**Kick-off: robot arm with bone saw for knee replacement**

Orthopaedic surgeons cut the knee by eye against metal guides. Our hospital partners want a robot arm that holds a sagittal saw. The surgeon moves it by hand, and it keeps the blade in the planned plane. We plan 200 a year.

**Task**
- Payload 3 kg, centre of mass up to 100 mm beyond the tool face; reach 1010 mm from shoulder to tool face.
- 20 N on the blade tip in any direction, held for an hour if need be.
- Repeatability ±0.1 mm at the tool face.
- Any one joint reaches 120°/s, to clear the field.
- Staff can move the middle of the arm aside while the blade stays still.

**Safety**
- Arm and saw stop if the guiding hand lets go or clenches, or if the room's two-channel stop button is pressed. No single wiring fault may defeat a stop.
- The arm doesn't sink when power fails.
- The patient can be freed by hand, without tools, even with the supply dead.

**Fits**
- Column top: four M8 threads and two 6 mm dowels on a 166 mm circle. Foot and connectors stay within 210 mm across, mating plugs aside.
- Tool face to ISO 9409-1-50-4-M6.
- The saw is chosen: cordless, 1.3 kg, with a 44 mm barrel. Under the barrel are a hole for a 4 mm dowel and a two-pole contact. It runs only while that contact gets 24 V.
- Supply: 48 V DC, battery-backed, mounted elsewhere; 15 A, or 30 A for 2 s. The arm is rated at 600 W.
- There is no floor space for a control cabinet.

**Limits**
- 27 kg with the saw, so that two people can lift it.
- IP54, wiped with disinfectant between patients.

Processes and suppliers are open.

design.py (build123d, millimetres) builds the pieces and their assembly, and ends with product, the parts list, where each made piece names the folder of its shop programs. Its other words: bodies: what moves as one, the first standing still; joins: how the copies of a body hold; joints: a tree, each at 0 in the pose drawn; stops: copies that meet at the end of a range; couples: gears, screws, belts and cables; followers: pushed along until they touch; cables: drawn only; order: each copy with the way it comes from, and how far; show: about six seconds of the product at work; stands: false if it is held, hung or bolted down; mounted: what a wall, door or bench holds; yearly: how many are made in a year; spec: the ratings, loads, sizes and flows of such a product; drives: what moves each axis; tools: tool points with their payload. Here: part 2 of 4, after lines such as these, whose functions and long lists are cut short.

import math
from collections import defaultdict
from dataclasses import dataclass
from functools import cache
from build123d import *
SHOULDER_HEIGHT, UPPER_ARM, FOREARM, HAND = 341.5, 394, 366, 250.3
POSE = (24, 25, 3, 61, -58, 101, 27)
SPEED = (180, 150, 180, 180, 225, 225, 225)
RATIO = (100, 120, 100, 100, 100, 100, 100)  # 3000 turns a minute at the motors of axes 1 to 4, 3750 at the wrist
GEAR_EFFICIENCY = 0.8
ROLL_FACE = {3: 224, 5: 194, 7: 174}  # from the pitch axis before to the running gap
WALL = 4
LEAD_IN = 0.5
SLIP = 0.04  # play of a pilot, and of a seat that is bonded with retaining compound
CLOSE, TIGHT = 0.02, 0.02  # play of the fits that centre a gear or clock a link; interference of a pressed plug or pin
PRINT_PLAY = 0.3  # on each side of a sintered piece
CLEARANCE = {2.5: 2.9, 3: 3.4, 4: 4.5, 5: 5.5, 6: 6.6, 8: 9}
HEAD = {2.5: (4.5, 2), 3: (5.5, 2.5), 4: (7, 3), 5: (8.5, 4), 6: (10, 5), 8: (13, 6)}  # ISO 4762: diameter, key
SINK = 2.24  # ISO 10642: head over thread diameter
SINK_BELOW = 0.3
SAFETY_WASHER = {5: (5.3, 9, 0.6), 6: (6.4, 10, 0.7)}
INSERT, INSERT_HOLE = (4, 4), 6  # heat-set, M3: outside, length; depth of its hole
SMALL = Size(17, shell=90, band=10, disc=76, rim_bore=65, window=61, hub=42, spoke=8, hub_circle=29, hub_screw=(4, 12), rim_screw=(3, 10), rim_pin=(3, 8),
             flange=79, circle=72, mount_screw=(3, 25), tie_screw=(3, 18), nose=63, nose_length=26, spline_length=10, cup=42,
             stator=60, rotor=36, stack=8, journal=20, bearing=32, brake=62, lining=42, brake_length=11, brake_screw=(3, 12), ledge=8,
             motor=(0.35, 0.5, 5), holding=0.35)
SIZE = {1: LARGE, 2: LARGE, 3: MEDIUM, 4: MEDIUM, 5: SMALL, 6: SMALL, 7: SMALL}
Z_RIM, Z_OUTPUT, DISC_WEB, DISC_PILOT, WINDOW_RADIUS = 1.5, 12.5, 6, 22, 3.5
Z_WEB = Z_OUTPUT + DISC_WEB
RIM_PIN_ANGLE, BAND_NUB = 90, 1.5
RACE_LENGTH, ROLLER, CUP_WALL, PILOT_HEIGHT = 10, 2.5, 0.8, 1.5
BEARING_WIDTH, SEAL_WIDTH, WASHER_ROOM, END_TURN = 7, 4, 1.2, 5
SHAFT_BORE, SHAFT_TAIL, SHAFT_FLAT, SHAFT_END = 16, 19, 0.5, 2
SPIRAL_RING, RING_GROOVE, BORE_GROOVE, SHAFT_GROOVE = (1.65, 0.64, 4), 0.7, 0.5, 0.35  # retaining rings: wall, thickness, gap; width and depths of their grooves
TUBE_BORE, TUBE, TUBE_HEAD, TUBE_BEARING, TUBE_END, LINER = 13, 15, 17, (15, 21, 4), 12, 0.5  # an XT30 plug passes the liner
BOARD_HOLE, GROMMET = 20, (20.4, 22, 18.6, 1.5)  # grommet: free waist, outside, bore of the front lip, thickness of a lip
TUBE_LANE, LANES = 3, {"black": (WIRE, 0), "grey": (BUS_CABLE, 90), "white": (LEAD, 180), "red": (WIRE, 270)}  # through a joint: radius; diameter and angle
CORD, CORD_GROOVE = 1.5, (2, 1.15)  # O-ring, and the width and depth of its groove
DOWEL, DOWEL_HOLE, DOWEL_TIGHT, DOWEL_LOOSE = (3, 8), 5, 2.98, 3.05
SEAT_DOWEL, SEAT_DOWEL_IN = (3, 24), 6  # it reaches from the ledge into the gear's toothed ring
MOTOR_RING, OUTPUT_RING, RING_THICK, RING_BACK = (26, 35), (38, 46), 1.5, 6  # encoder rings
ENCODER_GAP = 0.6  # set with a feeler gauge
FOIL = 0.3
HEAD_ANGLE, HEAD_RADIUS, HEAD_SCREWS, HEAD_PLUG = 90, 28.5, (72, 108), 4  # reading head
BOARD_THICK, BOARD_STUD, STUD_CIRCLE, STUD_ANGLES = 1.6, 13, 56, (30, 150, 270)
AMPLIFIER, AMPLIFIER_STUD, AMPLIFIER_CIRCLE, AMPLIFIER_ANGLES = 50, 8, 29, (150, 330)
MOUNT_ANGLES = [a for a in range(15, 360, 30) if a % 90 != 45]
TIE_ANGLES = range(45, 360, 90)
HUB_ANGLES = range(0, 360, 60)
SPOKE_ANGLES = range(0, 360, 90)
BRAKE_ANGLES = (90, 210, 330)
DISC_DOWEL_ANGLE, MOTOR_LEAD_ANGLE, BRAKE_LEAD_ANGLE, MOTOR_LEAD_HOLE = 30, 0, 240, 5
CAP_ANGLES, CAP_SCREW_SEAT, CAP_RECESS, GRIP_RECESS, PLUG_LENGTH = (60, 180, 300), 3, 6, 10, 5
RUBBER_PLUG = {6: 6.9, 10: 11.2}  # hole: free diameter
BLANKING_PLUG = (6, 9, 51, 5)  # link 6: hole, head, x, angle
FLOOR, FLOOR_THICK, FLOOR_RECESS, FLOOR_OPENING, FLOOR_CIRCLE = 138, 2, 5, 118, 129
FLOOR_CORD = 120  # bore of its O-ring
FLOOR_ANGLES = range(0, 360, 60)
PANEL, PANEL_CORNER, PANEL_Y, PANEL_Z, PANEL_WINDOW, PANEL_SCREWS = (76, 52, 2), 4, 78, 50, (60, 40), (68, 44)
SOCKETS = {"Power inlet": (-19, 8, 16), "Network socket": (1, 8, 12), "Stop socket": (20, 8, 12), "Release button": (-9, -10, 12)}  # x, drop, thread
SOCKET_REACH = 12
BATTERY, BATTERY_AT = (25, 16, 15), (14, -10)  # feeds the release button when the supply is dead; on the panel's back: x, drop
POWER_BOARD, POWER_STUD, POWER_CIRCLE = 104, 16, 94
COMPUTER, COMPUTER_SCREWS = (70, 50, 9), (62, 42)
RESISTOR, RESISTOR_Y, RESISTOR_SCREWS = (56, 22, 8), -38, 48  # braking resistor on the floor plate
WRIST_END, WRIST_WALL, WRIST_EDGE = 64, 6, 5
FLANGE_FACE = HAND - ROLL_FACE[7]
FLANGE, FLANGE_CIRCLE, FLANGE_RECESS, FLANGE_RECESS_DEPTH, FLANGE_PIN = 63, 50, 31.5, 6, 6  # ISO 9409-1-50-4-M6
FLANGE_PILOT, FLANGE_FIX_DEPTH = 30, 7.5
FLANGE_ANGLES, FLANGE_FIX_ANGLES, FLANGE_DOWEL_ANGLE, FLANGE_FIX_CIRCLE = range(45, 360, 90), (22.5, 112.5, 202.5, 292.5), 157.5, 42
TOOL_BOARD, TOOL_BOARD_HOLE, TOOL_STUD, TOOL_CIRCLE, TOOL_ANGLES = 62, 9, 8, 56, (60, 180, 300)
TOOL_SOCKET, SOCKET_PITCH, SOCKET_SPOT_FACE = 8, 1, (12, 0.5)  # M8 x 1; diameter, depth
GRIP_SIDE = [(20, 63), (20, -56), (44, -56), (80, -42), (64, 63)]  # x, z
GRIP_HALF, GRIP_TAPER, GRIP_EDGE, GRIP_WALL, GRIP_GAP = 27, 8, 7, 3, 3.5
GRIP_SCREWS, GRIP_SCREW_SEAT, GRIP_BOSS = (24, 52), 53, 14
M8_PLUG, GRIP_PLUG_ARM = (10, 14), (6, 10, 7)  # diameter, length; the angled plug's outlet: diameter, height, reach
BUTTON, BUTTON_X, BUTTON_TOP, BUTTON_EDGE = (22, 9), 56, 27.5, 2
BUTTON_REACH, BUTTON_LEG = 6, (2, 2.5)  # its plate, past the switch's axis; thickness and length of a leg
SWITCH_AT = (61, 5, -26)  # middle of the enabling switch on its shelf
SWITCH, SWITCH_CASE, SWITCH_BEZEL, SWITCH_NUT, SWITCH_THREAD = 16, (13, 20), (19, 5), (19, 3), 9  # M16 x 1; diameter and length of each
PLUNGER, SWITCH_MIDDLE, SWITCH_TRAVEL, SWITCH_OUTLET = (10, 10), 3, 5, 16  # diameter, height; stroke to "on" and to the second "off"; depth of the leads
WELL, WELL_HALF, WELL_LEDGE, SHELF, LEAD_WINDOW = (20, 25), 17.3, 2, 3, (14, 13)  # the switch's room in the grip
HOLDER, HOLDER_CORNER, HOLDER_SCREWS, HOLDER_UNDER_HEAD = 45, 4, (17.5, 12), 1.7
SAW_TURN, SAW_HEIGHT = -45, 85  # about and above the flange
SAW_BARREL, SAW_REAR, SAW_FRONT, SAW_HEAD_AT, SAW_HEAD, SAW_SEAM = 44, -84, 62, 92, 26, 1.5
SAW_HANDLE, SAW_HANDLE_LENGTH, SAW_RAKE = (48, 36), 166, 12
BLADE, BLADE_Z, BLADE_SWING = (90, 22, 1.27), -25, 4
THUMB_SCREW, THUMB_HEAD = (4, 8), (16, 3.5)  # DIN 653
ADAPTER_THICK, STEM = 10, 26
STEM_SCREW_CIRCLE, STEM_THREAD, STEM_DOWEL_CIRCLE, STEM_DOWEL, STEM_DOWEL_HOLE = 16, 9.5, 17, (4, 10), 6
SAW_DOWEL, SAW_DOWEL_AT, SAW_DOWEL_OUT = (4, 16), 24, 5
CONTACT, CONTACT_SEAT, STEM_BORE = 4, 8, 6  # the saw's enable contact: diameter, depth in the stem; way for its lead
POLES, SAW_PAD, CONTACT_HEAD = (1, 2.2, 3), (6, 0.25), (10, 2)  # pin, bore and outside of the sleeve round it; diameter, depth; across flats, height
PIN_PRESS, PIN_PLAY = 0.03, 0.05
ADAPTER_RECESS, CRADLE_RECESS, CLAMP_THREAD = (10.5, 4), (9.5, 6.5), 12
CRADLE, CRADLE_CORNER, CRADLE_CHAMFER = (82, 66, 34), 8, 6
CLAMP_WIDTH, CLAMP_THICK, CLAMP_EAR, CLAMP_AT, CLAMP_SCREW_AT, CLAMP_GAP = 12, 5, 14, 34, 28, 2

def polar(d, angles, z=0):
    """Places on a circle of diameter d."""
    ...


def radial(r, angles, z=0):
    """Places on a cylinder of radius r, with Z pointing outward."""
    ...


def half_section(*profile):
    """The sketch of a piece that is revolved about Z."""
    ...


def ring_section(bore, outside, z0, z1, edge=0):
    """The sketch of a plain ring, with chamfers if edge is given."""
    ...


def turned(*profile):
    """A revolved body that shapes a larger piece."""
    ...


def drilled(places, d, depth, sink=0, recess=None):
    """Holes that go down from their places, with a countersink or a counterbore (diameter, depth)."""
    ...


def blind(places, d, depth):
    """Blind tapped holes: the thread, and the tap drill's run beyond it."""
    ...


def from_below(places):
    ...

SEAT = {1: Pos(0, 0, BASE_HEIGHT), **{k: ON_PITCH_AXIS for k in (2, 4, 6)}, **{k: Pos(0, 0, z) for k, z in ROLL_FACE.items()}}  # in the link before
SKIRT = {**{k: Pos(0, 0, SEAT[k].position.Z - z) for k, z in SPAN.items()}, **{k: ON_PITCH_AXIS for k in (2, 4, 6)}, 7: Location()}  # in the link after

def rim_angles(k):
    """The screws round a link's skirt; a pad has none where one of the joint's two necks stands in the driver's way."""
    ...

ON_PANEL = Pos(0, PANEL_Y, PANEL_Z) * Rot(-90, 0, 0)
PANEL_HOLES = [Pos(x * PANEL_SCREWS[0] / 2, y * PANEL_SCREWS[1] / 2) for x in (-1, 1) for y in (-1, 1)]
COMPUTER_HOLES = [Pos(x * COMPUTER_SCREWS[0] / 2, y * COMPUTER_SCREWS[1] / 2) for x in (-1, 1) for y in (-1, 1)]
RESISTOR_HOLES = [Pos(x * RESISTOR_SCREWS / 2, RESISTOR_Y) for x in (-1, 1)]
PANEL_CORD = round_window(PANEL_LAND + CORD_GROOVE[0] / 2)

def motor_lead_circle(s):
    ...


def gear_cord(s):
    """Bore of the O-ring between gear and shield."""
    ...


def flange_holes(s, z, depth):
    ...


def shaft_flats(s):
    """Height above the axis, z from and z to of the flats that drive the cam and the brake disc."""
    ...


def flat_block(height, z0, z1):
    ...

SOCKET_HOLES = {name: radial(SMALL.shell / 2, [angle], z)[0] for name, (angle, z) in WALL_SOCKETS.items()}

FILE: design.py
FLANGE_PROFILE = [(0, FLANGE_FACE - FLANGE_RECESS_DEPTH), (FLANGE_RECESS, FLANGE_FACE - FLANGE_RECESS_DEPTH),
                  (FLANGE_RECESS, FLANGE_FACE, LEAD_IN), (FLANGE - 0.02, FLANGE_FACE, LEAD_IN), (FLANGE - 0.02, WRIST_END, LEAD_IN),
                  (FLANGE_PILOT - SLIP, WRIST_END), (FLANGE_PILOT - SLIP, WRIST_END - 4, LEAD_IN), (0, WRIST_END - 4)]
IN_RECESS = Pos(0, 0, FLANGE_FACE - FLANGE_RECESS_DEPTH)


@cache
def make_tool_flange():
    """ISO 9409-1-50-4-M6"""
    with BuildPart() as flange:
        revolve(half_section(*FLANGE_PROFILE), Axis.Z)
        add(drilled(polar(FLANGE_CIRCLE, FLANGE_ANGLES, FLANGE_FACE), 6, FLANGE_FACE - WRIST_END), mode=Mode.SUBTRACT)
        add(drilled(polar(FLANGE_CIRCLE, [0], FLANGE_FACE), FLANGE_PIN, FLANGE_FACE - WRIST_END), mode=Mode.SUBTRACT)
        add(blind(from_below(polar(FLANGE_FIX_CIRCLE, FLANGE_FIX_ANGLES, WRIST_END)), 4, FLANGE_FIX_DEPTH), mode=Mode.SUBTRACT)
        add(drilled(from_below(polar(FLANGE_FIX_CIRCLE, [FLANGE_DOWEL_ANGLE], WRIST_END)), DOWEL_LOOSE, DOWEL_HOLE), mode=Mode.SUBTRACT)
        add(drilled([IN_RECESS], TOOL_SOCKET, FLANGE_FACE - WRIST_END), mode=Mode.SUBTRACT)
    return flange.part


def grip_body(inset):
    with BuildPart() as body:
        with BuildSketch(Plane.XZ):
            Polygon(*GRIP_SIDE, align=None)
            if inset:
                offset(amount=-inset, kind=Kind.INTERSECTION)
        extrude(amount=GRIP_HALF + 5, both=True)
        with BuildSketch():
            half = lambda x: GRIP_HALF - inset - (x - GRIP_SIDE[0][0]) * math.tan(math.radians(GRIP_TAPER))
            Polygon((0, -half(0)), (90, -half(90)), (90, half(90)), (0, half(0)), align=None)
        extrude(amount=90, both=True, mode=Mode.INTERSECT)
        fillet([e for e in body.edges() if e.bounding_box().max.X > 30], GRIP_EDGE - inset)
    return body.part


# The switch, its holder and the button are drawn about the switch: z = 0 on the shelf, +Z out through the button, -X toward link 6.
ON_SWITCH = Pos(*SWITCH_AT) * Rot(-90, 0, 0)
WELL_TOP, WELL_FLOOR = WELL_HALF - SWITCH_AT[1], -WELL_HALF - SWITCH_AT[1]
WELL_MOUTH = Pos(-WELL[0] / 2, 0, -SWITCH_AT[1]) * Rot(0, -90, 0)
HOLDER_HOLES = [WELL_MOUTH * Pos(side * HOLDER_SCREWS[1], -side * HOLDER_SCREWS[0]) for side in (1, -1)]
UP = (Align.CENTER, Align.CENTER, Align.MIN)


def button_outline(z, margin=0):
    with BuildSketch(Plane.XY.offset(z)) as outline:
        with Locations((BUTTON_X - SWITCH_AT[0], 0)):
            SlotOverall(BUTTON[0] + 2 * margin, BUTTON[1] + 2 * margin, rotation=90)
    return outline.sketch


def holder_outline(inset=0):
    with BuildSketch(Plane(WELL_MOUTH)) as outline:
        RectangleRounded(2 * (WELL_HALF - inset), HOLDER - 2 * inset, HOLDER_CORNER - inset)
    return outline.sketch


def switch_well():
    """Two ledges for the holder's shelf, a window for the button, one that the leads' plug passes, and the holder's recess"""
    with BuildPart() as well:
        with Locations((0, 0, -SHELF)):
            Box(*WELL, WELL_TOP + SHELF, align=UP)
        with Locations((0, 0, WELL_FLOOR)):
            Box(WELL[0], WELL[1] - 2 * WELL_LEDGE, WELL_HALF * 2, align=UP)
        extrude(button_outline(WELL_TOP, PRINT_PLAY), amount=WELL_HALF)
        with Locations((WELL[0] / 2, 0, WELL_FLOOR)):
            Box(LEAD_WINDOW[0], HOLDER / 2 + 2 * GRIP_WALL, LEAD_WINDOW[1], align=(Align.MAX, Align.MAX, Align.MIN))
        extrude(holder_outline(), amount=WELL[0])
        add(drilled(HOLDER_HOLES, INSERT[0], INSERT_HOLE))
    return well.part


@cache
def make_switch_holder():
    """Its shelf carries the switch and lies on the well's ledges; its back closes the well, flush with the grip"""
    with BuildPart() as holder:
        extrude(holder_outline(PRINT_PLAY), amount=WELL[0] / 2)
        with Locations((-PRINT_PLAY, 0, -SHELF)):
            Box(WELL[0], WELL[1] - 2 * PRINT_PLAY, SHELF, align=UP)
        with Locations(ON_SWITCH.inverse() * Pos(0, 0, SWITCH_AT[2])):
            Cylinder(SMALL.shell / 2 + GRIP_GAP, 2 * HOLDER, mode=Mode.SUBTRACT)
        add(drilled([Location()], SWITCH + 0.2, SHELF), mode=Mode.SUBTRACT)
        add(drilled([at * Pos(0, 0, HOLDER_UNDER_HEAD + 1) for at in HOLDER_HOLES], CLEARANCE[3], HOLDER_UNDER_HEAD + 1, recess=(6.2, 1)), mode=Mode.SUBTRACT)
    return holder.part


@cache
def make_button():
    """The oval key. Its plate lies on the switch's plunger and keeps it in the grip; two legs keep it from tilting."""
    start, width = PRINT_PLAY - WELL[0] / 2, WELL[1] - 2 * PRINT_PLAY
    with BuildPart() as button:
        extrude(button_outline(WELL_TOP), amount=BUTTON_TOP - WELL_HALF)
        fillet(button.faces().sort_by(Axis.Z)[-1].edges(), BUTTON_EDGE)
        with BuildSketch(Plane.YZ.offset(start)):
            with Locations((0, PLUNGER[1] - BUTTON_LEG[1])):
                Rectangle(width, WELL_TOP - PLUNGER[1] + BUTTON_LEG[1], align=(Align.CENTER, Align.MIN))
                Rectangle(width - 2 * BUTTON_LEG[0], BUTTON_LEG[1], align=(Align.CENTER, Align.MIN), mode=Mode.SUBTRACT)
        extrude(amount=BUTTON_REACH - start)
    return button.part


@cache
def make_grip():
    """It reaches back beside link 6, and holds the one enabling switch in its tail."""
    shell, band = SMALL.shell, SMALL.band
    tail, backing = (SWITCH_AT[2] + length / 2 + GRIP_WALL for length in (WELL[1], HOLDER))
    with BuildPart() as room:
        add(grip_body(GRIP_WALL))
        add(turned((0, -70), (shell + 2 * (GRIP_GAP + GRIP_WALL), -70), (shell + 2 * (GRIP_GAP + GRIP_WALL), band + 1 + GRIP_WALL),
                   (0, band + 1 + GRIP_WALL)), mode=Mode.SUBTRACT)
        add(drilled([radial(90, [0], z)[0] for z in GRIP_SCREWS], GRIP_BOSS, 70), mode=Mode.SUBTRACT)
        with Locations((0, 0, tail), (SWITCH_AT[0] - WELL[0] / 2 + INSERT_HOLE + 2 - shell, 0, backing)):
            Box(shell, shell, shell, align=(Align.MIN, Align.CENTER, Align.MAX), mode=Mode.SUBTRACT)
    with BuildPart() as grip:
        add(grip_body(0))
        add(room.part, mode=Mode.SUBTRACT)
        revolve(half_section((0, -70), (shell + 2 * GRIP_GAP, -70), (shell + 2 * GRIP_GAP, band + 1), (shell, band + 1), (shell, 70), (0, 70)),
                Axis.Z, mode=Mode.SUBTRACT)
        add(drilled([radial(GRIP_SCREW_SEAT + 10, [0], z)[0] for z in GRIP_SCREWS], CLEARANCE[4], 20, recess=(GRIP_RECESS, 10)), mode=Mode.SUBTRACT)
        add(ON_SWITCH * switch_well(), mode=Mode.SUBTRACT)
    return grip.part


# ---------------------------------------------------------------- saw bracket: z = 0 on the flange, the saw's barrel along X
STEM_END = SAW_HEIGHT - CRADLE[2]
ADAPTER_PROFILE = [(0, STEM_END), (STEM, STEM_END, LEAD_IN), (STEM, ADAPTER_THICK, 4),
                   (FLANGE, ADAPTER_THICK, 1), (FLANGE, 0, LEAD_IN), (FLANGE_RECESS - SLIP, 0), (FLANGE_RECESS - SLIP, -4, LEAD_IN), (0, -4)]
STEM_SCREWS, STEM_DOWELS = polar(STEM_SCREW_CIRCLE, (0, 180), STEM_END), polar(STEM_DOWEL_CIRCLE, (90, 270), STEM_END)
GROOVE_FLOOR = Pos(0, 0, CRADLE[2] - SAW_BARREL / 2)  # above the stem's end
SAW_DOWEL_PLACE = Pos(SAW_DOWEL_AT, 0, STEM_END) * GROOVE_FLOOR  # the groove aims the barrel; one dowel sets its turn and its place along the groove
ON_SPIGOT = Pos(0, 0, -4)
SPIGOT_FACE = ON_SPIGOT * Rot(180, 0, 0)
ADAPTER_HOLES = [(SOCKET_SPOT_FACE[0], 1), (M8_PLUG[0] - TIGHT, M8_PLUG[1]), (STEM_BORE, STEM_END + 4 - CONTACT_SEAT)]  # from the spigot's face: diameter, depth
CLAMP_SCREWS = [Pos(x * CLAMP_AT, y * CLAMP_SCREW_AT) for x in (-1, 1) for y in (-1, 1)]


@cache
def make_adapter():
    """Its underside mates with ISO 9409-1-50-4-M6."""
    with BuildPart() as adapter:
        revolve(half_section(*ADAPTER_PROFILE), Axis.Z)
        add(drilled(polar(FLANGE_CIRCLE, SPOKE_ANGLES, ADAPTER_THICK), CLEARANCE[6], ADAPTER_THICK, recess=ADAPTER_RECESS), mode=Mode.SUBTRACT)
        add(drilled(polar(FLANGE_CIRCLE, [-SAW_TURN], ADAPTER_THICK), FLANGE_PIN - PIN_PRESS, ADAPTER_THICK), mode=Mode.SUBTRACT)
        add(blind(STEM_SCREWS, 5, STEM_THREAD), mode=Mode.SUBTRACT)
        add(drilled(STEM_DOWELS, STEM_DOWEL[0] + PIN_PLAY, STEM_DOWEL_HOLE), mode=Mode.SUBTRACT)
        for d, depth in ADAPTER_HOLES:
            add(drilled([SPIGOT_FACE], d, depth), mode=Mode.SUBTRACT)
        add(drilled([Pos(0, 0, STEM_END)], CONTACT - PIN_PRESS, CONTACT_SEAT), mode=Mode.SUBTRACT)
    return adapter.part


@cache
def make_cradle():
    top = SAW_HEIGHT - CLAMP_GAP / 2
    with BuildPart() as cradle:
        with BuildSketch(Plane.XY.offset(STEM_END)):
            RectangleRounded(*CRADLE[:2], CRADLE_CORNER)
        extrude(amount=top - STEM_END)
        chamfer(cradle.edges().group_by(Axis.Z)[0], CRADLE_CHAMFER)
        with Locations((0, 0, SAW_HEIGHT)):
            Cylinder(SAW_BARREL / 2, CRADLE[0], rotation=(0, 90, 0), mode=Mode.SUBTRACT)
        add(drilled([GROOVE_FLOOR * at for at in STEM_SCREWS], CLEARANCE[5], CRADLE[2], recess=CRADLE_RECESS), mode=Mode.SUBTRACT)
        add(drilled(from_below(STEM_DOWELS), STEM_DOWEL[0] - PIN_PRESS, CRADLE[2]), mode=Mode.SUBTRACT)
        add(drilled([SAW_DOWEL_PLACE * Pos(0, 0, 1)], SAW_DOWEL[0] - PIN_PRESS, CRADLE[2]), mode=Mode.SUBTRACT)
        add(drilled(from_below([Pos(0, 0, STEM_END)]), CONTACT + 0.2, CRADLE[2]), mode=Mode.SUBTRACT)
        add(blind([Pos(0, 0, top) * at for at in CLAMP_SCREWS], 4, CLAMP_THREAD), mode=Mode.SUBTRACT)
    return cradle.part


def clamp_outline():
    """A strap over the barrel, which lies along Z; +Y points away from the cradle."""
    with BuildSketch() as strap:
        Circle(SAW_BARREL / 2 + CLAMP_THICK)
        Rectangle(CRADLE[1], 2 * CLAMP_EAR)
        Circle(SAW_BARREL / 2, mode=Mode.SUBTRACT)
        split(bisect_by=Plane.XZ.offset(-CLAMP_GAP / 2), keep=Keep.BOTTOM)
        fillet([v for v in strap.vertices() if abs(v.Y - CLAMP_EAR) < 0.01 and abs(v.X) < CRADLE[1] / 2 - 1], 2.2)
    return strap.sketch


@cache
def make_clamp():
    with BuildPart() as clamp:
        extrude(clamp_outline(), amount=CLAMP_WIDTH / 2, both=True)
        add(drilled([Pos(x * CLAMP_SCREW_AT, CLAMP_EAR) * Rot(-90, 0, 0) for x in (-1, 1)], CLEARANCE[4], CLAMP_EAR), mode=Mode.SUBTRACT)
    return clamp.part


# ---------------------------------------------------------------- bought: the saw, with its barrel's axis on X
ON_HANDLE = Pos(3, 0, 0) * Rot(0, -SAW_RAKE, 0)
HANDLE_END = SAW_HANDLE_LENGTH - 14


@cache
def make_saw():
    """Under its barrel it has a hole for the cradle's dowel, and behind that the insulated dot and ring of its enable input"""
    with BuildPart() as saw:
        add(Rot(0, 90, 0) * turned((0, SAW_REAR), (SAW_BARREL + 2, SAW_REAR, 3), (SAW_BARREL + 2, SAW_REAR + 12, 0.8),
                                   (SAW_BARREL, SAW_REAR + 12), (SAW_BARREL, SAW_FRONT - 12), (SAW_BARREL - 8, SAW_FRONT),
                                   (SAW_BARREL - 8, SAW_FRONT + 8, 1), (SAW_HEAD - 4, SAW_FRONT + 8), (SAW_HEAD - 4, SAW_HEAD_AT), (0, SAW_HEAD_AT)))
        revolve(Rot(0, 90, 0) * ring_section(SAW_BARREL - 8 - 2 * SAW_SEAM, SAW_BARREL, SAW_FRONT, SAW_FRONT + SAW_SEAM), Axis.X, mode=Mode.SUBTRACT)  # behind the head's collar
        with BuildSketch(Plane(ON_HANDLE)):
            RectangleRounded(*SAW_HANDLE, 13)
        with BuildSketch(Plane(ON_HANDLE).offset(HANDLE_END)):
            RectangleRounded(SAW_HANDLE[0] + 4, SAW_HANDLE[1] + 2, 13)
        loft()
        add(Pos(SAW_HEAD_AT, 0, 0) * turned((0, BLADE_Z + 5), (SAW_HEAD, BLADE_Z + 5, 1), (SAW_HEAD, 12),
                                            (SAW_HEAD + 3, 12, 1), (SAW_HEAD + 3, 26, 3), (0, 26)))
        add(Pos(SAW_HEAD_AT, 0, 0) * turned((0, BLADE_Z), (12, BLADE_Z), (12, 8), (0, 8)), mode=Mode.SUBTRACT)
        add(drilled(from_below([Pos(0, 0, -SAW_HEIGHT) * SAW_DOWEL_PLACE]), SAW_DOWEL[0] + CLOSE, SAW_DOWEL_OUT + 1), mode=Mode.SUBTRACT)
        add(drilled(from_below([Pos(0, 0, -SAW_BARREL / 2)]), *SAW_PAD), mode=Mode.SUBTRACT)
    return saw.part


@cache
def make_saw_battery():
    with BuildPart() as battery:
        with BuildSketch(Plane(ON_HANDLE).offset(HANDLE_END)):
            RectangleRounded(SAW_HANDLE[0] + 8, SAW_HANDLE[1] + 5, 13)
        extrude(amount=SAW_HANDLE_LENGTH - HANDLE_END)
        fillet(battery.faces().sort_by(Axis((0, 0, 0), Plane(ON_HANDLE).z_dir))[-1].edges(), 3)
    return battery.part


@cache
def make_saw_trigger():
    with BuildPart() as trigger:
        with BuildSketch(Plane(ON_HANDLE * Pos(20, 0, 40) * Rot(0, 90, 0))):
            SlotOverall(18, 9)
        extrude(amount=22)
        fillet(trigger.faces().sort_by(Axis.X)[-1].edges(), 2)
        add(make_saw(), mode=Mode.SUBTRACT)
    return trigger.part


@cache
def make_saw_spindle():
    with BuildPart() as spindle:
        revolve(half_section((4, BLADE_Z), (22, BLADE_Z), (22, BLADE_Z + 4.9), (11.94, BLADE_Z + 4.9),
                             (11.94, 7.9), (0, 7.9), (0, BLADE_Z + 9), (4, BLADE_Z + 9)), Axis.Z)
        with Locations((-7, 0, BLADE_Z)):
            Cylinder(1.5, 2 * BLADE[2])
    return spindle.part


@cache
def make_blade():
    length, width, thick = BLADE
    teeth = [(length - 2 * (k % 2), width * (k / 16 - 0.5)) for k in range(17)]
    with BuildPart() as blade:
        with BuildSketch():
            Polygon((0, -9), (length - 20, -9), *teeth, (length - 20, 9), (0, 9), align=None)
            Circle(10.5)
            Circle(CLEARANCE[4] / 2, mode=Mode.SUBTRACT)
            with Locations((-7, 0)):
                Circle(1.53, mode=Mode.SUBTRACT)
        extrude(amount=-thick)
    return blade.part


# ---------------------------------------------------------------- bought: units of a drive, all
def race(s, d):
    """The crossed rollers, drawn as one ring"""
    z = Z_OUTPUT - 1 - RACE_LENGTH / 2
    return [(d, z + ROLLER), (d + 2 * ROLLER, z), (d, z - ROLLER)]


@cache
def make_inner_race(s):
    back, step = Z_OUTPUT - RACE_LENGTH, Z_OUTPUT + 2 - RACE_LENGTH
    with BuildPart() as ring:
        revolve(half_section((TUBE_HEAD, Z_OUTPUT + 2, 0.3), (DISC_PILOT - SLIP, Z_OUTPUT + 2, 0.3), (DISC_PILOT - SLIP, Z_OUTPUT),
                             (s.hub, Z_OUTPUT), *race(s, s.hub), (s.hub, back), (SHAFT_BORE, back), (SHAFT_BORE, step), (TUBE_HEAD, step)), Axis.Z)
        add(drilled(polar(s.hub_circle, HUB_ANGLES, Z_OUTPUT), s.hub_screw[0], 8), mode=Mode.SUBTRACT)
        add(drilled(polar(s.hub_circle, [DISC_DOWEL_ANGLE], Z_OUTPUT), DOWEL_TIGHT, DOWEL[1] / 2), mode=Mode.SUBTRACT)
    return ring.part


@cache
def make_outer_race(s):
    back = Z_OUTPUT - RACE_LENGTH
    with BuildPart() as ring:
        revolve(half_section((s.nose, s.z_spline), (s.nose, Z_OUTPUT - 1, 1), (s.hub + 0.08, Z_OUTPUT - 1),
                             *race(s, s.hub + 0.08), (s.hub + 0.08, back), (s.nose - 8, back), (s.nose - 8, s.z_spline)), Axis.Z)
    return ring.part


@cache
def make_circular_spline(s):
    with BuildPart() as ring:
        revolve(half_section((s.cup + 0.1, s.z_spline), (s.flange, s.z_spline, LEAD_IN), (s.flange, s.z_gear, LEAD_IN),
                             (s.pilot, s.z_gear, LEAD_IN), (s.pilot, s.z_gear + 2), (s.cup + 0.1, s.z_gear + 2)), Axis.Z)
        add(flange_holes(s, s.z_spline, s.spline_length), mode=Mode.SUBTRACT)
    return ring.part


@cache
def make_flexspline(s):
    back, inside = Z_OUTPUT - RACE_LENGTH, s.cup - 2 * CUP_WALL
    with BuildPart() as cup:
        revolve(half_section((SHAFT_BORE, back), (s.cup, back, 0.8), (s.cup, s.z_gear + 2.5), (inside, s.z_gear + 2.5),
                             (inside, back - 1, 0.5), (s.cup - 16, back - 1), (s.cup - 16, back - 4), (SHAFT_BORE, back - 4)), Axis.Z)
    return cup.part


@cache
def make_wave_generator(s):
    """The oval cam in its flexible bearing, drawn at its mean diameter"""
    outside, (height, z0, z1) = s.cup - 2 * CUP_WALL - 0.1, shaft_flats(s)[0]
    with BuildPart() as cam:
        revolve(half_section((s.journal - 1, z0, 0.3), (outside, z0, 0.3), (outside, z1, 0.3), (outside - 3, z1),
                             (outside - 3, z1 - 1.5), (outside - 10, z1 - 1.5), (outside - 10, z1), (s.journal - 1, z1)), Axis.Z)
        add(flat_block(height + 0.03, z0 + 0.3, z1))
    return cam.part


@cache
def make_stator(s):
    bore, z0, z1 = s.rotor + 1, s.z_stack, s.z_stack_end
    with BuildPart() as stator:
        revolve(ring_section(bore, s.stator - SLIP, z1, z0, 0.3), Axis.Z)
        revolve(ring_section(bore + 4, s.stator - 4, z1 - END_TURN, z0 + END_TURN, 1), Axis.Z)
    return stator.part


@cache
def make_rotor(s):
    bore, z0, z1 = s.journal + 3.5, s.z_stack, s.z_stack_end
    with BuildPart() as rotor:
        revolve(half_section((bore, z0 - 2, 0.4), (s.rotor - 8, z0 - 2), (s.rotor - 8, z0), (s.rotor, z0, 0.3), (s.rotor, z1, 0.3), (bore, z1)), Axis.Z)
    return rotor.part


@cache
def make_bearing_ring(bore, outside, width, inner):
    split_at, ball = bore + (3.8 if width > 4 else 2.2), width / 8
    track = lambda d: [(d, 0), (d, width / 2 - ball), (d + 2 * ball, width / 2), (d, width / 2 + ball), (d, width)]
    with BuildPart() as ring:
        revolve(half_section((bore, 0, 0.3), *track(split_at), (bore, width, 0.3)) if inner else
                half_section((outside, 0, 0.3), *track(split_at + 0.2), (outside, width, 0.3)), Axis.Z)
    return ring.part


@cache
def make_wave_washer(d):
    """It preloads both rotor bearings. Free, it has three waves and is 2.5 high; it is drawn with two, 0.2 higher than its room"""
    thick, rise, r = 0.3, WASHER_ROOM + 0.2, d / 2
    with BuildPart() as washer:
        with BuildSketch(Plane.XZ):
            with BuildLine():
                ThreePointArc((-r, 0), (0, rise - thick), (r, 0))
                ThreePointArc((-r, thick), (0, rise), (r, thick))
                Line((-r, 0), (-r, thick))
                Line((r, 0), (r, thick))
            make_face()
        extrude(amount=r, both=True)
        revolve(ring_section(d - 6, d - 0.6, -1, 3), Axis.Z, mode=Mode.INTERSECT)
    return washer.part


@cache
def make_retaining_ring(bore):
    """One turn of flat wire, without ears."""
    wall, thick, gap = SPIRAL_RING
    with BuildPart() as ring:
        revolve(ring_section(bore, bore + 2 * wall, 0, thick), Axis.Z)
        Box(bore, gap, 2 * thick, align=(Align.MAX, Align.CENTER, Align.CENTER), mode=Mode.SUBTRACT)
    return ring.part


@cache
def make_shaft_seal(bore, outside):
    with BuildPart() as seal:
        revolve(half_section((outside + 0.2, 0, 0.4), (outside + 0.2, SEAL_WIDTH), (outside - 2, SEAL_WIDTH), (outside - 2, 1.2),
                             (bore + 2.6, 1.2), (bore + 1.4, 3.4), (bore - 0.2, 2.8), (bore + 1.2, 0)), Axis.Z)
    return seal.part


@cache
def make_liner(s):
    """Keeps the harness off the cable tube and its edges; the open grommet holds it."""
    ends = s.z_board + 0.5, Z_WEB + AMPLIFIER_STUD + BOARD_THICK + GROMMET[3]
    with BuildPart() as liner:
        revolve(ring_section(TUBE_BORE - 2 * LINER, TUBE_BORE - 0.1, *ends), Axis.Z)
    return liner.part


def grommet_section(bore):
    waist, outside, mouth, lip = GROMMET
    return half_section((bore, -lip), (outside, -lip, 0.8), (outside, 0), (waist, 0), (waist, BOARD_THICK), (outside, BOARD_THICK),
                        (outside, BOARD_THICK + lip, 0.8), (mouth, BOARD_THICK + lip), (mouth, BOARD_THICK), (bore, BOARD_THICK))


@cache
def make_open_grommet():
    """At a joint's turning end. It grips only the liner, so the cores' twist runs on into the slack in the next link."""
    with BuildPart() as grommet:
        revolve(grommet_section(TUBE_BORE - LINER), Axis.Z)
    return grommet.part


@cache
def make_grommet():
    """At a joint's fixed end. It keeps the twist from the drive board's plugs. Free, its holes are 0.4 smaller and slit to the rim"""
    with BuildPart() as grommet:
        revolve(grommet_section(0), Axis.Z)
        for d, angle in LANES.values():
            with Locations(polar(2 * TUBE_LANE, [angle])):
                Hole(d / 2)
    return grommet.part


@cache
def make_o_ring(bore, cord):
    with BuildPart() as ring:
        Torus((bore + cord) / 2, cord / 2)
    return ring.part


@cache
def make_panel_o_ring():
    """As it lies in the groove round the panel's window."""
    with BuildSketch() as groove:
        RectangleRounded(*PANEL_CORD)
    with BuildPart() as ring:
        with BuildSketch(Plane.YZ):
            with Locations((PANEL_CORD[1] / 2, 0)):
                Circle(CORD / 2)
        sweep(path=groove.sketch.wire())
    return ring.part


@cache
def make_brake(s):
    """Magnet, springs, armature and pressure plate."""
    z, boss = s.z_back, s.bearing + 6.1
    with BuildPart() as brake:
        revolve(half_section((boss, z, 0.4), (s.brake, z, LEAD_IN), (s.brake, s.z_brake, LEAD_IN), (27.5, s.z_brake),
                             (27.5, z - 7), (s.lining + 1, z - 7), (s.lining + 1, z - 4.5), (boss, z - 4.5)), Axis.Z)
        add(drilled(from_below(polar(s.brake_circle, BRAKE_ANGLES, s.z_brake)), CLEARANCE[3], s.brake_length, recess=(6, 3.5)), mode=Mode.SUBTRACT)
        add(drilled(from_below(polar(STUD_CIRCLE, STUD_ANGLES, s.z_brake)), 3, 6.5), mode=Mode.SUBTRACT)
        add(drilled(from_below(polar(2 * HEAD_RADIUS, HEAD_SCREWS, s.z_brake)), 2.5, 5.5), mode=Mode.SUBTRACT)
        add(drilled(polar(motor_lead_circle(s), [MOTOR_LEAD_ANGLE], z), MOTOR_LEAD_HOLE, s.brake_length), mode=Mode.SUBTRACT)
    return brake.part


@cache
def make_brake_disc(s):
    """The lining floats on the splines of its hub; the two are drawn as one"""
    z, end = s.z_back - 4.5, s.z_brake + 2.5
    with BuildPart() as disc:
        revolve(half_section((SHAFT_TAIL, z, 0.3), (24, z), (24, z - 0.1), (s.lining, z - 0.1),
                             (s.lining, z - 2.4), (24, z - 2.4), (24, end), (SHAFT_TAIL, end)), Axis.Z)
        add(flat_block(shaft_flats(s)[1][0] + 0.03, end, z - 0.3))
    return disc.part


@cache
def make_encoder_ring(bore, outside):
    with BuildPart() as ring:
        revolve(half_section((bore, -RING_BACK, 0.3), (outside, -RING_BACK), (outside, RING_THICK - RING_BACK), (bore, RING_THICK - RING_BACK)), Axis.Z)
    return ring.part


@cache
def make_reading_head():
    """A curved board with a sensor facing each ring and a plug; it lies about +X."""
    with BuildPart() as head:
        revolve(Rot(0, 0, -25) * ring_section(28.5, 62, -BOARD_THICK, 0), Axis.Z, 50)
        with Locations((16, 0, -BOARD_THICK), (21, 0, -BOARD_THICK)):
            Box(3, 5, RING_BACK - RING_THICK - ENCODER_GAP - BOARD_THICK, align=(Align.CENTER, Align.CENTER, Align.MAX))
        with Locations((HEAD_RADIUS, 0, -BOARD_THICK)):
            Box(4, 8, HEAD_PLUG, align=(Align.CENTER, Align.CENTER, Align.MAX))
        add(drilled(polar(2 * HEAD_RADIUS, [a - HEAD_ANGLE for a in HEAD_SCREWS]), 2.7, BOARD_THICK), mode=Mode.SUBTRACT)
    return head.part


@cache
def make_gauge_foil(s):
    """One bridge: a shear rosette on each spoke, joined by a ring of flex."""
    with BuildPart() as foil:
        with BuildSketch():
            Rectangle(s.window - 2, s.spoke - 3)
            Rectangle(s.spoke - 3, s.window - 2)
            Circle(s.hub / 2 - 0.3)
            Circle(s.hub / 2 - 2.7, mode=Mode.SUBTRACT)
        extrude(amount=FOIL)
    return foil.part


# ---------------------------------------------------------------- bought: standard parts, sockets, computer
def key_socket(d, z, depth):
    with BuildSketch(Plane.XY.offset(z - depth)) as hexagon:
        RegularPolygon(d / 2, 6, major_radius=False)
    return hexagon.sketch


@cache
def make_screw(standard, d, length):
    tip = [(0, -length), (d, -length, 0.12 * d)]
    head, top, key = {"ISO4762": ([(d, 0), (HEAD[d][0], 0), (HEAD[d][0], d, 0.1 * d)], d, HEAD[d][1]),
                      "ISO10642": ([(d, d * (1 - SINK) / 2), (SINK * d, 0)], 0, 0.64 * d),
                      "ISO7380": ([(d, 0), (1.9 * d, 0), (1.9 * d, 0.1 * d), (1.5 * d, 0.36 * d), (0.9 * d, 0.55 * d)], 0.55 * d, 0.64 * d)}[standard]
    with BuildPart() as screw:
        revolve(half_section(*tip, *head, (0, top)), Axis.Z)
        extrude(key_socket(key, top, 0.45 * d), amount=d, mode=Mode.SUBTRACT)
    return screw.part


@cache
def make_washer(bore, outside, thick):
    """A safety washer is drawn flat, as it is clamped, and without its ribs"""
    with BuildPart() as washer:
        revolve(ring_section(bore, outside, 0, thick), Axis.Z)
    return washer.part


@cache
def make_dowel(d, length):
    with BuildPart() as dowel:
        revolve(half_section((0, 0), (d, 0, 0.3), (d, length, 0.3), (0, length)), Axis.Z)
    return dowel.part


@cache
def make_stud(length):
    """Hexagon spacer, M3 male below and M3 female above."""
    with BuildPart() as stud:
        extrude(key_socket(5, length, length), amount=length)
        Cylinder(1.5, 5, align=(Align.CENTER, Align.CENTER, Align.MAX))
        add(drilled([Pos(0, 0, length)], 3, 6), mode=Mode.SUBTRACT)
    return stud.part


@cache
def make_standoff():
    """Self-clinching; its hexagon head, which sinks into the plate, isn't drawn"""
    with BuildPart() as standoff:
        revolve(ring_section(3, 4.2, 0, POWER_STUD), Axis.Z)
    return standoff.part

@cache
def make_socket(d, reach):
    """A round socket: flange on z = 0, thread and contacts below, coupling above."""
    with BuildPart() as socket:
        revolve(half_section((0, -reach), (d - 3, -reach), (d - 3, 3 - reach), (d, 3 - reach), (d, 0), (d + 3, 0),
                             (d + 3, 2, 0.4), (d, 2), (d, 0.6 * d, 0.5), (d - 2.5, 0.6 * d), (d - 2.5, 2), (0, 2)), Axis.Z)
    return socket.part


@cache
def make_release_button(d):
    """Its cap lies sunk in a collar, so that only a fingertip presses it; cap and case are drawn as one"""
    with BuildPart() as button:
        revolve(half_section((0, -SOCKET_REACH), (d - 3, -SOCKET_REACH), (d - 3, 3 - SOCKET_REACH), (d, 3 - SOCKET_REACH), (d, 0), (d + 4, 0),
                             (d + 4, 5, 0.5), (d + 1, 5), (d + 1, 2), (d - 2, 2), (d - 2, 3.5, 0.5), (0, 3.5)), Axis.Z)
    return button.part


@cache
def make_grip_plug():
    """An angled M8 plug, on z = 0 at its socket's flange; its lead leaves along -Y."""
    (d, length), (arm, height, reach) = M8_PLUG, GRIP_PLUG_ARM
    with BuildPart() as plug:
        revolve(half_section((TOOL_SOCKET, 0), (d, 0, 0.3), (d, length, 1), (0, length), (0, 3), (TOOL_SOCKET, 3)), Axis.Z)
        with Locations(Pos(0, 0, height) * Rot(90, 0, 0)):
            Cylinder(arm / 2, reach, align=(Align.CENTER, Align.CENTER, Align.MIN))
    return plug.part


def sprung_poles(z0, z1):
    """A spring pin inside a sprung sleeve: they meet a dot and a ring at any angle. They are drawn pressed in, by 1 of their 1.5 of travel."""
    return [ring_section(0, POLES[0], z0, z1), ring_section(*POLES[1:], z0, z1)]


@cache
def make_flange_contact():
    """Its flat top has a dot and a ring of gold, set in an insulator."""
    d, (flats, high) = TOOL_SOCKET, CONTACT_HEAD
    with BuildPart() as contact:
        revolve(half_section((0, -SOCKET_REACH), (d - 3, -SOCKET_REACH), (d - 3, 3 - SOCKET_REACH), (d, 3 - SOCKET_REACH), (d, 0), (0, 0)), Axis.Z)
        extrude(key_socket(flats, high, high), amount=high)
    return contact.part


@cache
def make_adapter_plug():
    """Its poles come down on the flange's contact as the adapter goes onto its pilot and pin."""
    (d, length), face = M8_PLUG, ADAPTER_HOLES[0][1]
    with BuildPart() as plug:
        revolve(half_section((0, face), (d, face, 0.3), (d, length, 0.5), (0, length)), Axis.Z)
        for pole in sprung_poles(0, face):
            revolve(pole, Axis.Z)
    return plug.part


@cache
def make_saw_contact():
    top = GROOVE_FLOOR.position.Z - 0.5
    with BuildPart() as contact:
        revolve(half_section((0, -CONTACT_SEAT), (CONTACT, -CONTACT_SEAT, 0.3), (CONTACT, top, 0.3), (0, top)), Axis.Z)
        for pole in sprung_poles(top, GROOVE_FLOOR.position.Z + SAW_PAD[1]):
            revolve(pole, Axis.Z)
    return contact.part


@cache
def make_braking_resistor():
    with BuildPart() as resistor:
        with BuildSketch():
            with Locations((0, RESISTOR_Y)):
                RectangleRounded(*RESISTOR[:2], 2)
        extrude(amount=RESISTOR[2])
        add(drilled(from_below(RESISTOR_HOLES), 3, 6), mode=Mode.SUBTRACT)
    return resistor.part


@cache
def make_socket_nut(d):
    with BuildPart() as nut:
        with BuildSketch():
            RegularPolygon(d / 2 + 1.5, 6, major_radius=False, rotation=30)
            Circle(d / 2, mode=Mode.SUBTRACT)
        extrude(amount=-3)
    return nut.part


@cache
def make_release_battery():
    """It sticks to the back of the panel by its foam tape; the two are drawn as one"""
    with BuildPart() as battery:
        with BuildSketch():
            with Locations(BATTERY_AT):
                RectangleRounded(*BATTERY[:2], 2)
        extrude(amount=-BATTERY[2])
    return battery.part


@cache
def make_computer():
    with BuildPart() as computer:
        with BuildSketch():
            RectangleRounded(*COMPUTER[:2], 3)
        extrude(amount=COMPUTER[2])
        add(drilled(from_below(COMPUTER_HOLES), 3, 6), mode=Mode.SUBTRACT)
    return computer.part


@cache
def make_enabling_switch():
    """For a 16 panel hole (IEC 60947-5-8); its two leads are potted into the side of its case."""
    (case, depth), (bezel, high), bore = SWITCH_CASE, SWITCH_BEZEL, PLUNGER[0] + 0.1
    with BuildPart() as switch:
        revolve(half_section((0, -depth), (case, -depth, LEAD_IN), (case, -SWITCH_THREAD), (SWITCH, -SWITCH_THREAD, LEAD_IN), (SWITCH, 0), (bezel, 0),
                             (bezel, high, 1), (bore, high), (bore, -SWITCH_TRAVEL), (0, -SWITCH_TRAVEL)), Axis.Z)
    return switch.part


@cache
def make_switch_plunger():
    with BuildPart() as plunger:
        revolve(half_section((0, 0), (PLUNGER[0], 0), (*PLUNGER, LEAD_IN), (0, PLUNGER[1])), Axis.Z)
    return plunger.part


@cache
def make_switch_nut():
    """A locking ring; the notches for its tube spanner aren't drawn"""
    with BuildPart() as nut:
        revolve(ring_section(SWITCH, SWITCH_NUT[0], -SWITCH_NUT[1], 0), Axis.Z)
    return nut.part


@cache
def make_insert():
    with BuildPart() as insert:
        revolve(ring_section(3, INSERT[0], -INSERT[1], 0), Axis.Z)
    return insert.part


@cache
def make_thumb_screw():
    """Fingers undo it, so the arm can leave a blade that stands in the bone. Its knurl isn't drawn"""
    (d, length), (head, high) = THUMB_SCREW, THUMB_HEAD
    with BuildPart() as screw:
        revolve(half_section((0, -length), (d, -length, LEAD_IN), (d, 0), (head, 0, 0.4), (head, high, 0.4), (0, high)), Axis.Z)
    return screw.part


@cache
def make_screw_plug(d):
    """Closes the well over a screw's head, so that the cover wipes clean."""
    with BuildPart() as plug:
        revolve(half_section((0, -PLUG_LENGTH), (RUBBER_PLUG[d], -PLUG_LENGTH, 1), (RUBBER_PLUG[d], 0, 0.3), (0, 0)), Axis.Z)
    return plug.part


@cache
def make_blanking_plug():
    """Closes the port through which the arm is tested for leaks; its barb lies behind the wall."""
    hole, head = BLANKING_PLUG[:2]
    shank, barb = RUBBER_PLUG[hole], -WALL - 1
    with BuildPart() as plug:
        revolve(half_section((0, barb - 2), (hole - 1, barb - 2), (shank + 1, barb), (shank, barb), (shank, 0), (head, 0), (head, 1.2, 0.6), (0, 1.2)), Axis.Z)
    return plug.part


# ---------------------------------------------------------------- the arm in its pose
LINK = [Location()]
for axis_number, (rise, angle) in enumerate(zip((SHOULDER_HEIGHT, 0, UPPER_ARM, 0, FOREARM, 0, ROLL_FACE[7]), POSE), 1):
    LINK.append(LINK[-1] * Pos(0, 0, rise) * (Rot(0, 0, angle) if axis_number % 2 else Rot(angle, 0, 0)))
FIXED = {k: LINK[k - 1] * SEAT[k] for k in SIZE}  # each joint, on the link before it
TURNING = {k: LINK[k] * SKIRT[k] for k in SIZE}  # and on the link after it
BRACKET = LINK[7] * Pos(0, 0, FLANGE_FACE) * Rot(0, 0, SAW_TURN)
SAW = BRACKET * Pos(0, 0, SAW_HEIGHT)
SPINDLE = SAW * Pos(SAW_HEAD_AT, 0, 0)
BODY = ["base", *(f"link {k}" for k in SIZE)]
AXIS = dict(zip(SIZE, ("base turn", "shoulder", "upper arm roll", "elbow", "forearm roll", "wrist bend", "flange roll")))
FLIP = Rot(180, 0, 0)
IN_WALL = {name: at * Pos(0, 0, -SOCKET_SPOT_FACE[1]) for name, at in SOCKET_HOLES.items()}  # the sockets of link 7
ON_GRIP_SOCKET = IN_WALL["grip"] * Pos(0, 0, 2)

places, bodies, joins, order, screws_used = defaultdict(list), defaultdict(list), [], [], {}
bodies[BODY[0]] = []
drives, couples, stops, followers, o_rings = [], [], [], [], set()


def point(frame, *at):
    return [round(v, 3) for v in (frame * Pos(*at)).position] if at else [round(v, 3) for v in frame.position]


def heading(frame, way=(0, 0, 1)):
    return [round(v, 6) for v in ((frame * Pos(*way)).position - frame.position).normalized()]


def fit(piece, body, frame, at=(Location(),)):
    """Enters copies of a piece on a body, and gives their names."""
    names = []
    for place in at:
        places[piece].append(frame * place)
        names.append(f"{piece}-{len(places[piece])}")
    bodies[body] += names
    return names


def put(copies, frame, side=1, travel=20):
    """A step of the order: the copies come along the frame's Z, from that side."""
    return {"put": list(copies), "from": heading(frame, (0, 0, side)), "travel": travel}


def screws(size, body, frame, at, standard="ISO4762", travel=None):
    """Enters screws that point the same way, and gives the step that drives them."""
    piece = f"{dict(ISO4762='Screw', ISO10642='Countersunk screw', ISO7380='Button screw')[standard]} M{size[0]}x{size[1]}"
    screws_used[piece] = (standard, *size)
    return put(fit(piece, body, frame, at), frame * at[0], 1, travel or size[1] + 5)


def locked_screws(size, body, frame, at, travel=None):
    """Screws that the saw shakes."""
    washers = fit(f"Safety washer {size[0]}", body, frame, at)
    seats = [place * Pos(0, 0, SAFETY_WASHER[size[0]][2]) for place in at]
    return put(washers, frame * at[0], 1, travel or 20), screws(size, body, frame, seats, travel=travel)


def o_ring(bore, cord, body, frame, z):
    o_rings.add((bore, cord))
    return fit(f"O-ring {bore}x{cord}", body, frame, [Pos(0, 0, z)])


def join(a, b, how):
    joins.append([a[0], b[0], how])


def fit_drive(k):
    """Builds drive k on the bench, as the group "drive k"."""
    s, n, at, out = SIZE[k], SIZE[k].name, FIXED[k], TURNING[k]
    still, turning, spinning = BODY[k - 1], BODY[k], f"rotor {k}"
    back, ratio = Pos(0, 0, s.z_brake), RATIO[k - 1]

    def bearing(name, z, inner_body, outer_body):
        return fit(f"Bearing {name} inner ring", inner_body, at, [Pos(0, 0, z)]) + fit(f"Bearing {name} outer ring", outer_body, at, [Pos(0, 0, z)])

    housing, stator, shield = (fit(f"{piece} {n}", still, at) for piece in ("Motor housing", "Stator", "End shield"))
    washer = fit(f"Wave washer {s.bearing}", still, at, [Pos(0, 0, s.z_floor - BEARING_WIDTH - WASHER_ROOM - 0.04)])
    seal = fit(f"Shaft seal {s.journal}", still, at, [Pos(0, 0, s.z_gear + PILOT_HEIGHT - SEAL_WIDTH)])
    bore_ring, shaft_ring = (fit(piece, body, at, [Pos(0, 0, s.z_flange)]) for piece, body in ((f"Bore ring {s.bearing}", still), (f"Shaft ring {s.journal}", spinning)))
    cord = o_ring(gear_cord(s), CORD, still, at, s.z_gear - CORD_GROOVE[1] + CORD / 2)
    shaft, rotor, lining = (fit(f"{piece} {n}", spinning, at) for piece in ("Rotor shaft", "Rotor", "Brake disc"))
    front, rear = (bearing(BEARING[s.journal], z - BEARING_WIDTH, spinning, still) for z in (s.z_flange, s.z_floor))
    outer_race, inner_race, ring, cup, cam = (fit(f"{piece} {n} i{ratio}", body, out if body == turning else at)
                                              for piece, body in zip(GEAR_PIECES, (still, turning, still, turning, spinning)))
    brake, tube = fit(f"Brake {n}", still, at), fit(f"Cable tube {n}", turning, out)
    head = fit("Reading head", still, at, [back * Rot(0, 0, HEAD_ANGLE)])
    hub, motor_ring = (fit(piece, spinning, at, [back]) for piece in ("Encoder hub", "Motor encoder ring"))
    steady = bearing(6702, s.z_brake - 7.5, turning, spinning)
    carrier, output_ring = (fit(piece, turning, out, [back]) for piece in ("Ring carrier", "Output encoder ring"))
    studs = fit(f"Stud {BOARD_STUD}", still, at, from_below(polar(STUD_CIRCLE, STUD_ANGLES, s.z_brake)))
    board, grommet = fit("Drive board", still, at, [Pos(0, 0, s.z_board) * FLIP]), fit("Grommet", still, at, [Pos(0, 0, s.z_board - BOARD_THICK)])

    for pair in ((front, shaft), (rear, shaft), (front[1:], shield), (seal, shield), (steady[1:], hub), (cam, shaft)):
        join(*pair, "press")
    for pair in ((stator, housing), (rotor, shaft), (tube, inner_race), (motor_ring, hub), (output_ring, carrier), (hub, shaft), (carrier, tube)):
        join(*pair, "glue")
    for pair in ((bore_ring, shield), (shaft_ring, shaft), (grommet, board)):
        join(*pair, "snap")
    rated, peak = (round(torque * ratio * GEAR_EFFICIENCY) for torque in s.motor[:2])
    drives.append({"joint": AXIS[k], "by": stator + rotor, "rated": rated, "peak": peak, "speed": SPEED[k - 1], "brake": True})
    couples.append({"follows": spinning, "drive": AXIS[k], "ratio": -ratio, "between": cam + cup, "unit": True})

    # The front bearing is pressed into the shield, and the shaft into it while a sleeve backs its inner ring. Each of its rings lies between
    # a shoulder and a retaining ring, so it holds the rotor both ways; the rear one slides onto the wave washer.
    order.extend([
        {"group": f"rotor {k}", "steps": [{"put": shaft}, put(rotor, at, -1, 55), put(rear, at, -1, 40)]},
        {"group": f"shield {k}", "steps": [{"put": shield}, put(front, at), put(bore_ring, at), put([f"@rotor {k}"], at, -1, 30), put(shaft_ring, at),
                                           put(seal, at), put(cam, at), put(cord, at)]},
        {"group": f"encoder hub {k}", "steps": [{"put": hub}, put(motor_ring, at), put(steady, at, -1)]},
        {"group": f"ring carrier {k}", "steps": [{"put": carrier}, put(output_ring, at)]},
        {"group": f"drive {k}", "steps": [
            {"put": housing}, put(stator, at, 1, 35), put(washer, at, 1, 45), put([f"@shield {k}"], at, 1, 65),
            put(ring + outer_race + inner_race + cup, at), screws(s.tie_screw, still, at, polar(s.circle, TIE_ANGLES, s.z_spline)),
            put(brake + lining, at, -1, 30), screws(s.brake_screw, still, at, from_below(polar(s.brake_circle, BRAKE_ANGLES, s.z_brake + 3.5))),
            put(tube, at, 1, 125), put(head, at, -1), screws((2.5, 6), still, at, from_below(polar(2 * HEAD_RADIUS, HEAD_SCREWS, s.z_brake - BOARD_THICK))),
            put([f"@encoder hub {k}"], at, -1), put([f"@ring carrier {k}"], at, -1), put(studs, at, -1), put(board, at, -1), put(grommet, at, -1),
            screws((3, 6), still, at, from_below(polar(STUD_CIRCLE, STUD_ANGLES, s.z_board - BOARD_THICK)))]}])
    return inner_race


def fit_joint(k, before, after, group=None):
    """Screws drive k into the link before, and the link after onto its torque disc."""
    s, n, at, out, still, turning = SIZE[k], SIZE[k].name, FIXED[k], TURNING[k], BODY[k - 1], BODY[k]
    inner_race = fit_drive(k)
    seat_dowel = fit("Dowel {}x{}".format(*SEAT_DOWEL), still, at, polar(s.circle, [0], s.z_ledge - SEAT_DOWEL_IN))
    disc_dowel = fit("Dowel 3x8", turning, out, polar(s.hub_circle, [DISC_DOWEL_ANGLE], Z_OUTPUT - DOWEL[1] / 2))
    pin_at = radial(s.rim_bore / 2 + 0.5, [RIM_PIN_ANGLE], s.z_rim_screw)
    rim_pin = fit("Dowel {}x{}".format(*s.rim_pin), turning, out, pin_at)
    disc, foil = fit(f"Torque disc {n}", turning, out), fit(f"Gauge foil {n}", turning, out, [Pos(0, 0, Z_WEB)])
    studs = fit(f"Stud {AMPLIFIER_STUD}", turning, out, polar(AMPLIFIER_CIRCLE, AMPLIFIER_ANGLES, Z_WEB))
    amplifier, grommet = (fit(piece, turning, out, [Pos(0, 0, Z_WEB + AMPLIFIER_STUD)]) for piece in ("Amplifier board", "Open grommet"))
    liner, band = fit(f"Liner {n}", turning, out), fit(f"Band {n}", turning, out)
    join(seat_dowel, before, "press"), join(disc_dowel, inner_race, "press"), join(rim_pin, disc, "press")
    join(foil, disc, "glue"), join(grommet, amplifier, "snap"), join(liner, grommet, "press")
    join(band, after, "press")  # the band holds by its own stretch
    # Each sensor is gauged, cured and calibrated on the bench, against torque and against tilt. Each drive's zero is stored on the bench too,
    # with its two dowel holes 30 degrees apart; the seat's dowel, the disc's dowel and the rim's pin carry it to the links.
    order.extend([
        {"group": f"sensor {k}", "steps": [{"put": disc}, put(rim_pin, out * pin_at[0]), put(foil, out)]},
        put(seat_dowel, at, 1, 55), put([f"@drive {k}"], at, 1, 115), screws(s.mount_screw, still, at, polar(s.circle, MOUNT_ANGLES, s.z_spline), travel=55),
        put(disc_dowel, out), put([f"@sensor {k}"], out), screws(s.hub_screw, turning, out, polar(s.hub_circle, HUB_ANGLES, Z_WEB)),
        put(liner, out, 1, 125), put(studs, out), put(amplifier, out), put(grommet, out),
        screws((3, 6), turning, out, polar(AMPLIFIER_CIRCLE, AMPLIFIER_ANGLES, Z_WEB + AMPLIFIER_STUD + BOARD_THICK)),
        put([group] if group else after, out, 1, 30),
        *(screws(s.rim_screw, turning, out, [place], "ISO10642", s.rim_screw[1] + 1) for place in radial(s.skirt / 2 - SINK_BELOW,
                rim_angles(k), s.z_rim_screw)),
        {"put": band, "in_place": "opened"}])  # it is stretched over the link before this goes on, and rolled into its seat now


def fit_base():
    """Gives the base, and the steps that close it from below once drive 1 is in and all leads are plugged."""
    base, body, frame, underside = fit("Base", BODY[0], LINK[0]), BODY[0], LINK[0], FLOOR_RECESS - FLOOR_THICK
    floor = fit("Floor plate", body, frame, [Pos(0, 0, underside)])
    standoffs = fit("Standoff", body, frame, polar(POWER_CIRCLE, TIE_ANGLES, underside))
    computer, resistor = (fit(piece, body, frame, [Pos(0, 0, FLOOR_RECESS)]) for piece in ("Computer", "Braking resistor"))
    floor_cord = o_ring(FLOOR_CORD, CORD, body, frame, FLOOR_RECESS + CORD_GROOVE[1] - CORD / 2)
    board = fit("Power board", body, frame, [Pos(0, 0, underside + POWER_STUD)])
    panel, steps = fit("Panel", body, ON_PANEL), []
    cord = fit("Panel O-ring", body, ON_PANEL, [Pos(0, 0, CORD / 2 - CORD_GROOVE[1])])
    for standoff in standoffs:
        join([standoff], floor, "press")
    for name, (x, y, d) in SOCKETS.items():
        steps += [put(fit(name, body, ON_PANEL, [Pos(x, y, PANEL[2])]), ON_PANEL), put(fit(f"Socket nut M{d}", body, ON_PANEL, [Pos(x, y, 0)]), ON_PANEL, -1)]
    battery = fit("Release battery", body, ON_PANEL)
    join(battery, panel, "glue")
    steps.append(put(battery, ON_PANEL, -1))
    order.extend([
        {"group": "floor", "steps": [{"put": floor}, put(standoffs, frame, -1), put(computer, frame), put(resistor, frame),
                                     screws((3, 6), body, frame, from_below([Pos(0, 0, underside) * at for at in COMPUTER_HOLES + RESISTOR_HOLES]), "ISO7380"),
                                     put(board, frame), screws((3, 6), body, frame, polar(POWER_CIRCLE, TIE_ANGLES, underside + POWER_STUD + BOARD_THICK))]},
        {"group": "panel", "steps": [{"put": panel}, *steps]},
        {"put": base}, put(cord, ON_PANEL), put(["@panel"], ON_PANEL),
        screws((3, 8), body, ON_PANEL, [at * Pos(0, 0, PANEL[2]) for at in PANEL_HOLES], "ISO7380")])
    return base, [put(floor_cord, frame, -1), put(["@floor"], frame, -1, 50),
                  screws((3, 8), body, frame, from_below(polar(FLOOR_CIRCLE, FLOOR_ANGLES, underside)), "ISO7380")]


def fit_switch(grip):
    """Builds the group "grip": the button goes into its window from inside, and the holder slides the switch in under it."""
    body, at = BODY[7], LINK[7] * ON_SWITCH
    holder, switch, nut = fit("Switch holder", body, at), fit("Enabling switch", body, at), fit("Switch nut", body, at, [Pos(0, 0, -SHELF)])
    plunger, button, inserts = fit("Switch plunger", "plunger", at), fit("Button", "button", at), fit("Insert M3", body, at, HOLDER_HOLES)
    for insert in inserts:
        join([insert], grip, "press")
    moves = (0, 0, WELL_HALF - BUTTON_TOP - 0.2), (-2 * WELL[0], 0, 0)
    order.extend([
        {"group": "switch", "steps": [{"put": holder}, put(switch + plunger, at, 1, 35), put(nut, at, -1, 25)]},
        {"group": "grip", "steps": [
            {"put": grip}, put(inserts, at * WELL_MOUTH), {"put": button, "path": [[round(v, 3) for v in (at * Pos(*move)).position - at.position] for move in moves]},
            put(["@switch"], at * WELL_MOUTH, 1, 40), screws((3, 6), body, at, [place * Pos(0, 0, HOLDER_UNDER_HEAD) for place in HOLDER_HOLES], "ISO7380")]}])
    stops.extend([{"joint": "button", "at": 0, "between": button + grip}, {"joint": "button", "at": SWITCH_TRAVEL, "between": button + switch}])
    followers.append({"joint": "enabling switch", "between": plunger + button, "toward": -1})


def fit_hand():
    """Builds the group "hand". The flange is laid in sealant, which closes the holes under it and isn't drawn"""
    body, frame, floor = BODY[7], LINK[7], WRIST_END - WRIST_WALL
    link, flange, grip = (fit(piece, body, frame) for piece in ("Link 7", "Tool flange", "Grip"))
    dowel = fit("Dowel 3x8", body, frame, polar(FLANGE_FIX_CIRCLE, [FLANGE_DOWEL_ANGLE], WRIST_END - DOWEL[1] / 2))
    studs = fit(f"Stud {TOOL_STUD}", body, frame, from_below(polar(TOOL_CIRCLE, TOOL_ANGLES, floor)))
    board = fit("Tool board", body, frame, [Pos(0, 0, floor - TOOL_STUD) * FLIP])
    seats = ("Tool socket", IN_WALL["socket"]), ("Flange contact", IN_RECESS), ("Grip socket", IN_WALL["grip"])
    sockets = [put(fit(piece, body, frame, [at]), frame * at) for piece, at in seats]
    join(dowel, link, "press")
    fit_switch(grip)
    order.extend([
        {"group": "hand", "steps": [
            {"put": link}, put(dowel, frame), put(flange, frame), screws((4, 12), body, frame,
                    from_below(polar(FLANGE_FIX_CIRCLE, FLANGE_FIX_ANGLES, floor)), travel=75), *sockets,
            put(studs, frame, -1, 70), put(board, frame, -1, 60), screws((3, 6), body, frame,
                    from_below(polar(TOOL_CIRCLE, TOOL_ANGLES, floor - TOOL_STUD - BOARD_THICK)), travel=60)]}])
    return link


def plug_wells(d, cover, body, frame, at):
    plugs = fit(f"Screw plug {d}", body, frame, at)
    for plug in plugs:
        join([plug], cover, "press")
    order.append(put(plugs, frame * at[0]))
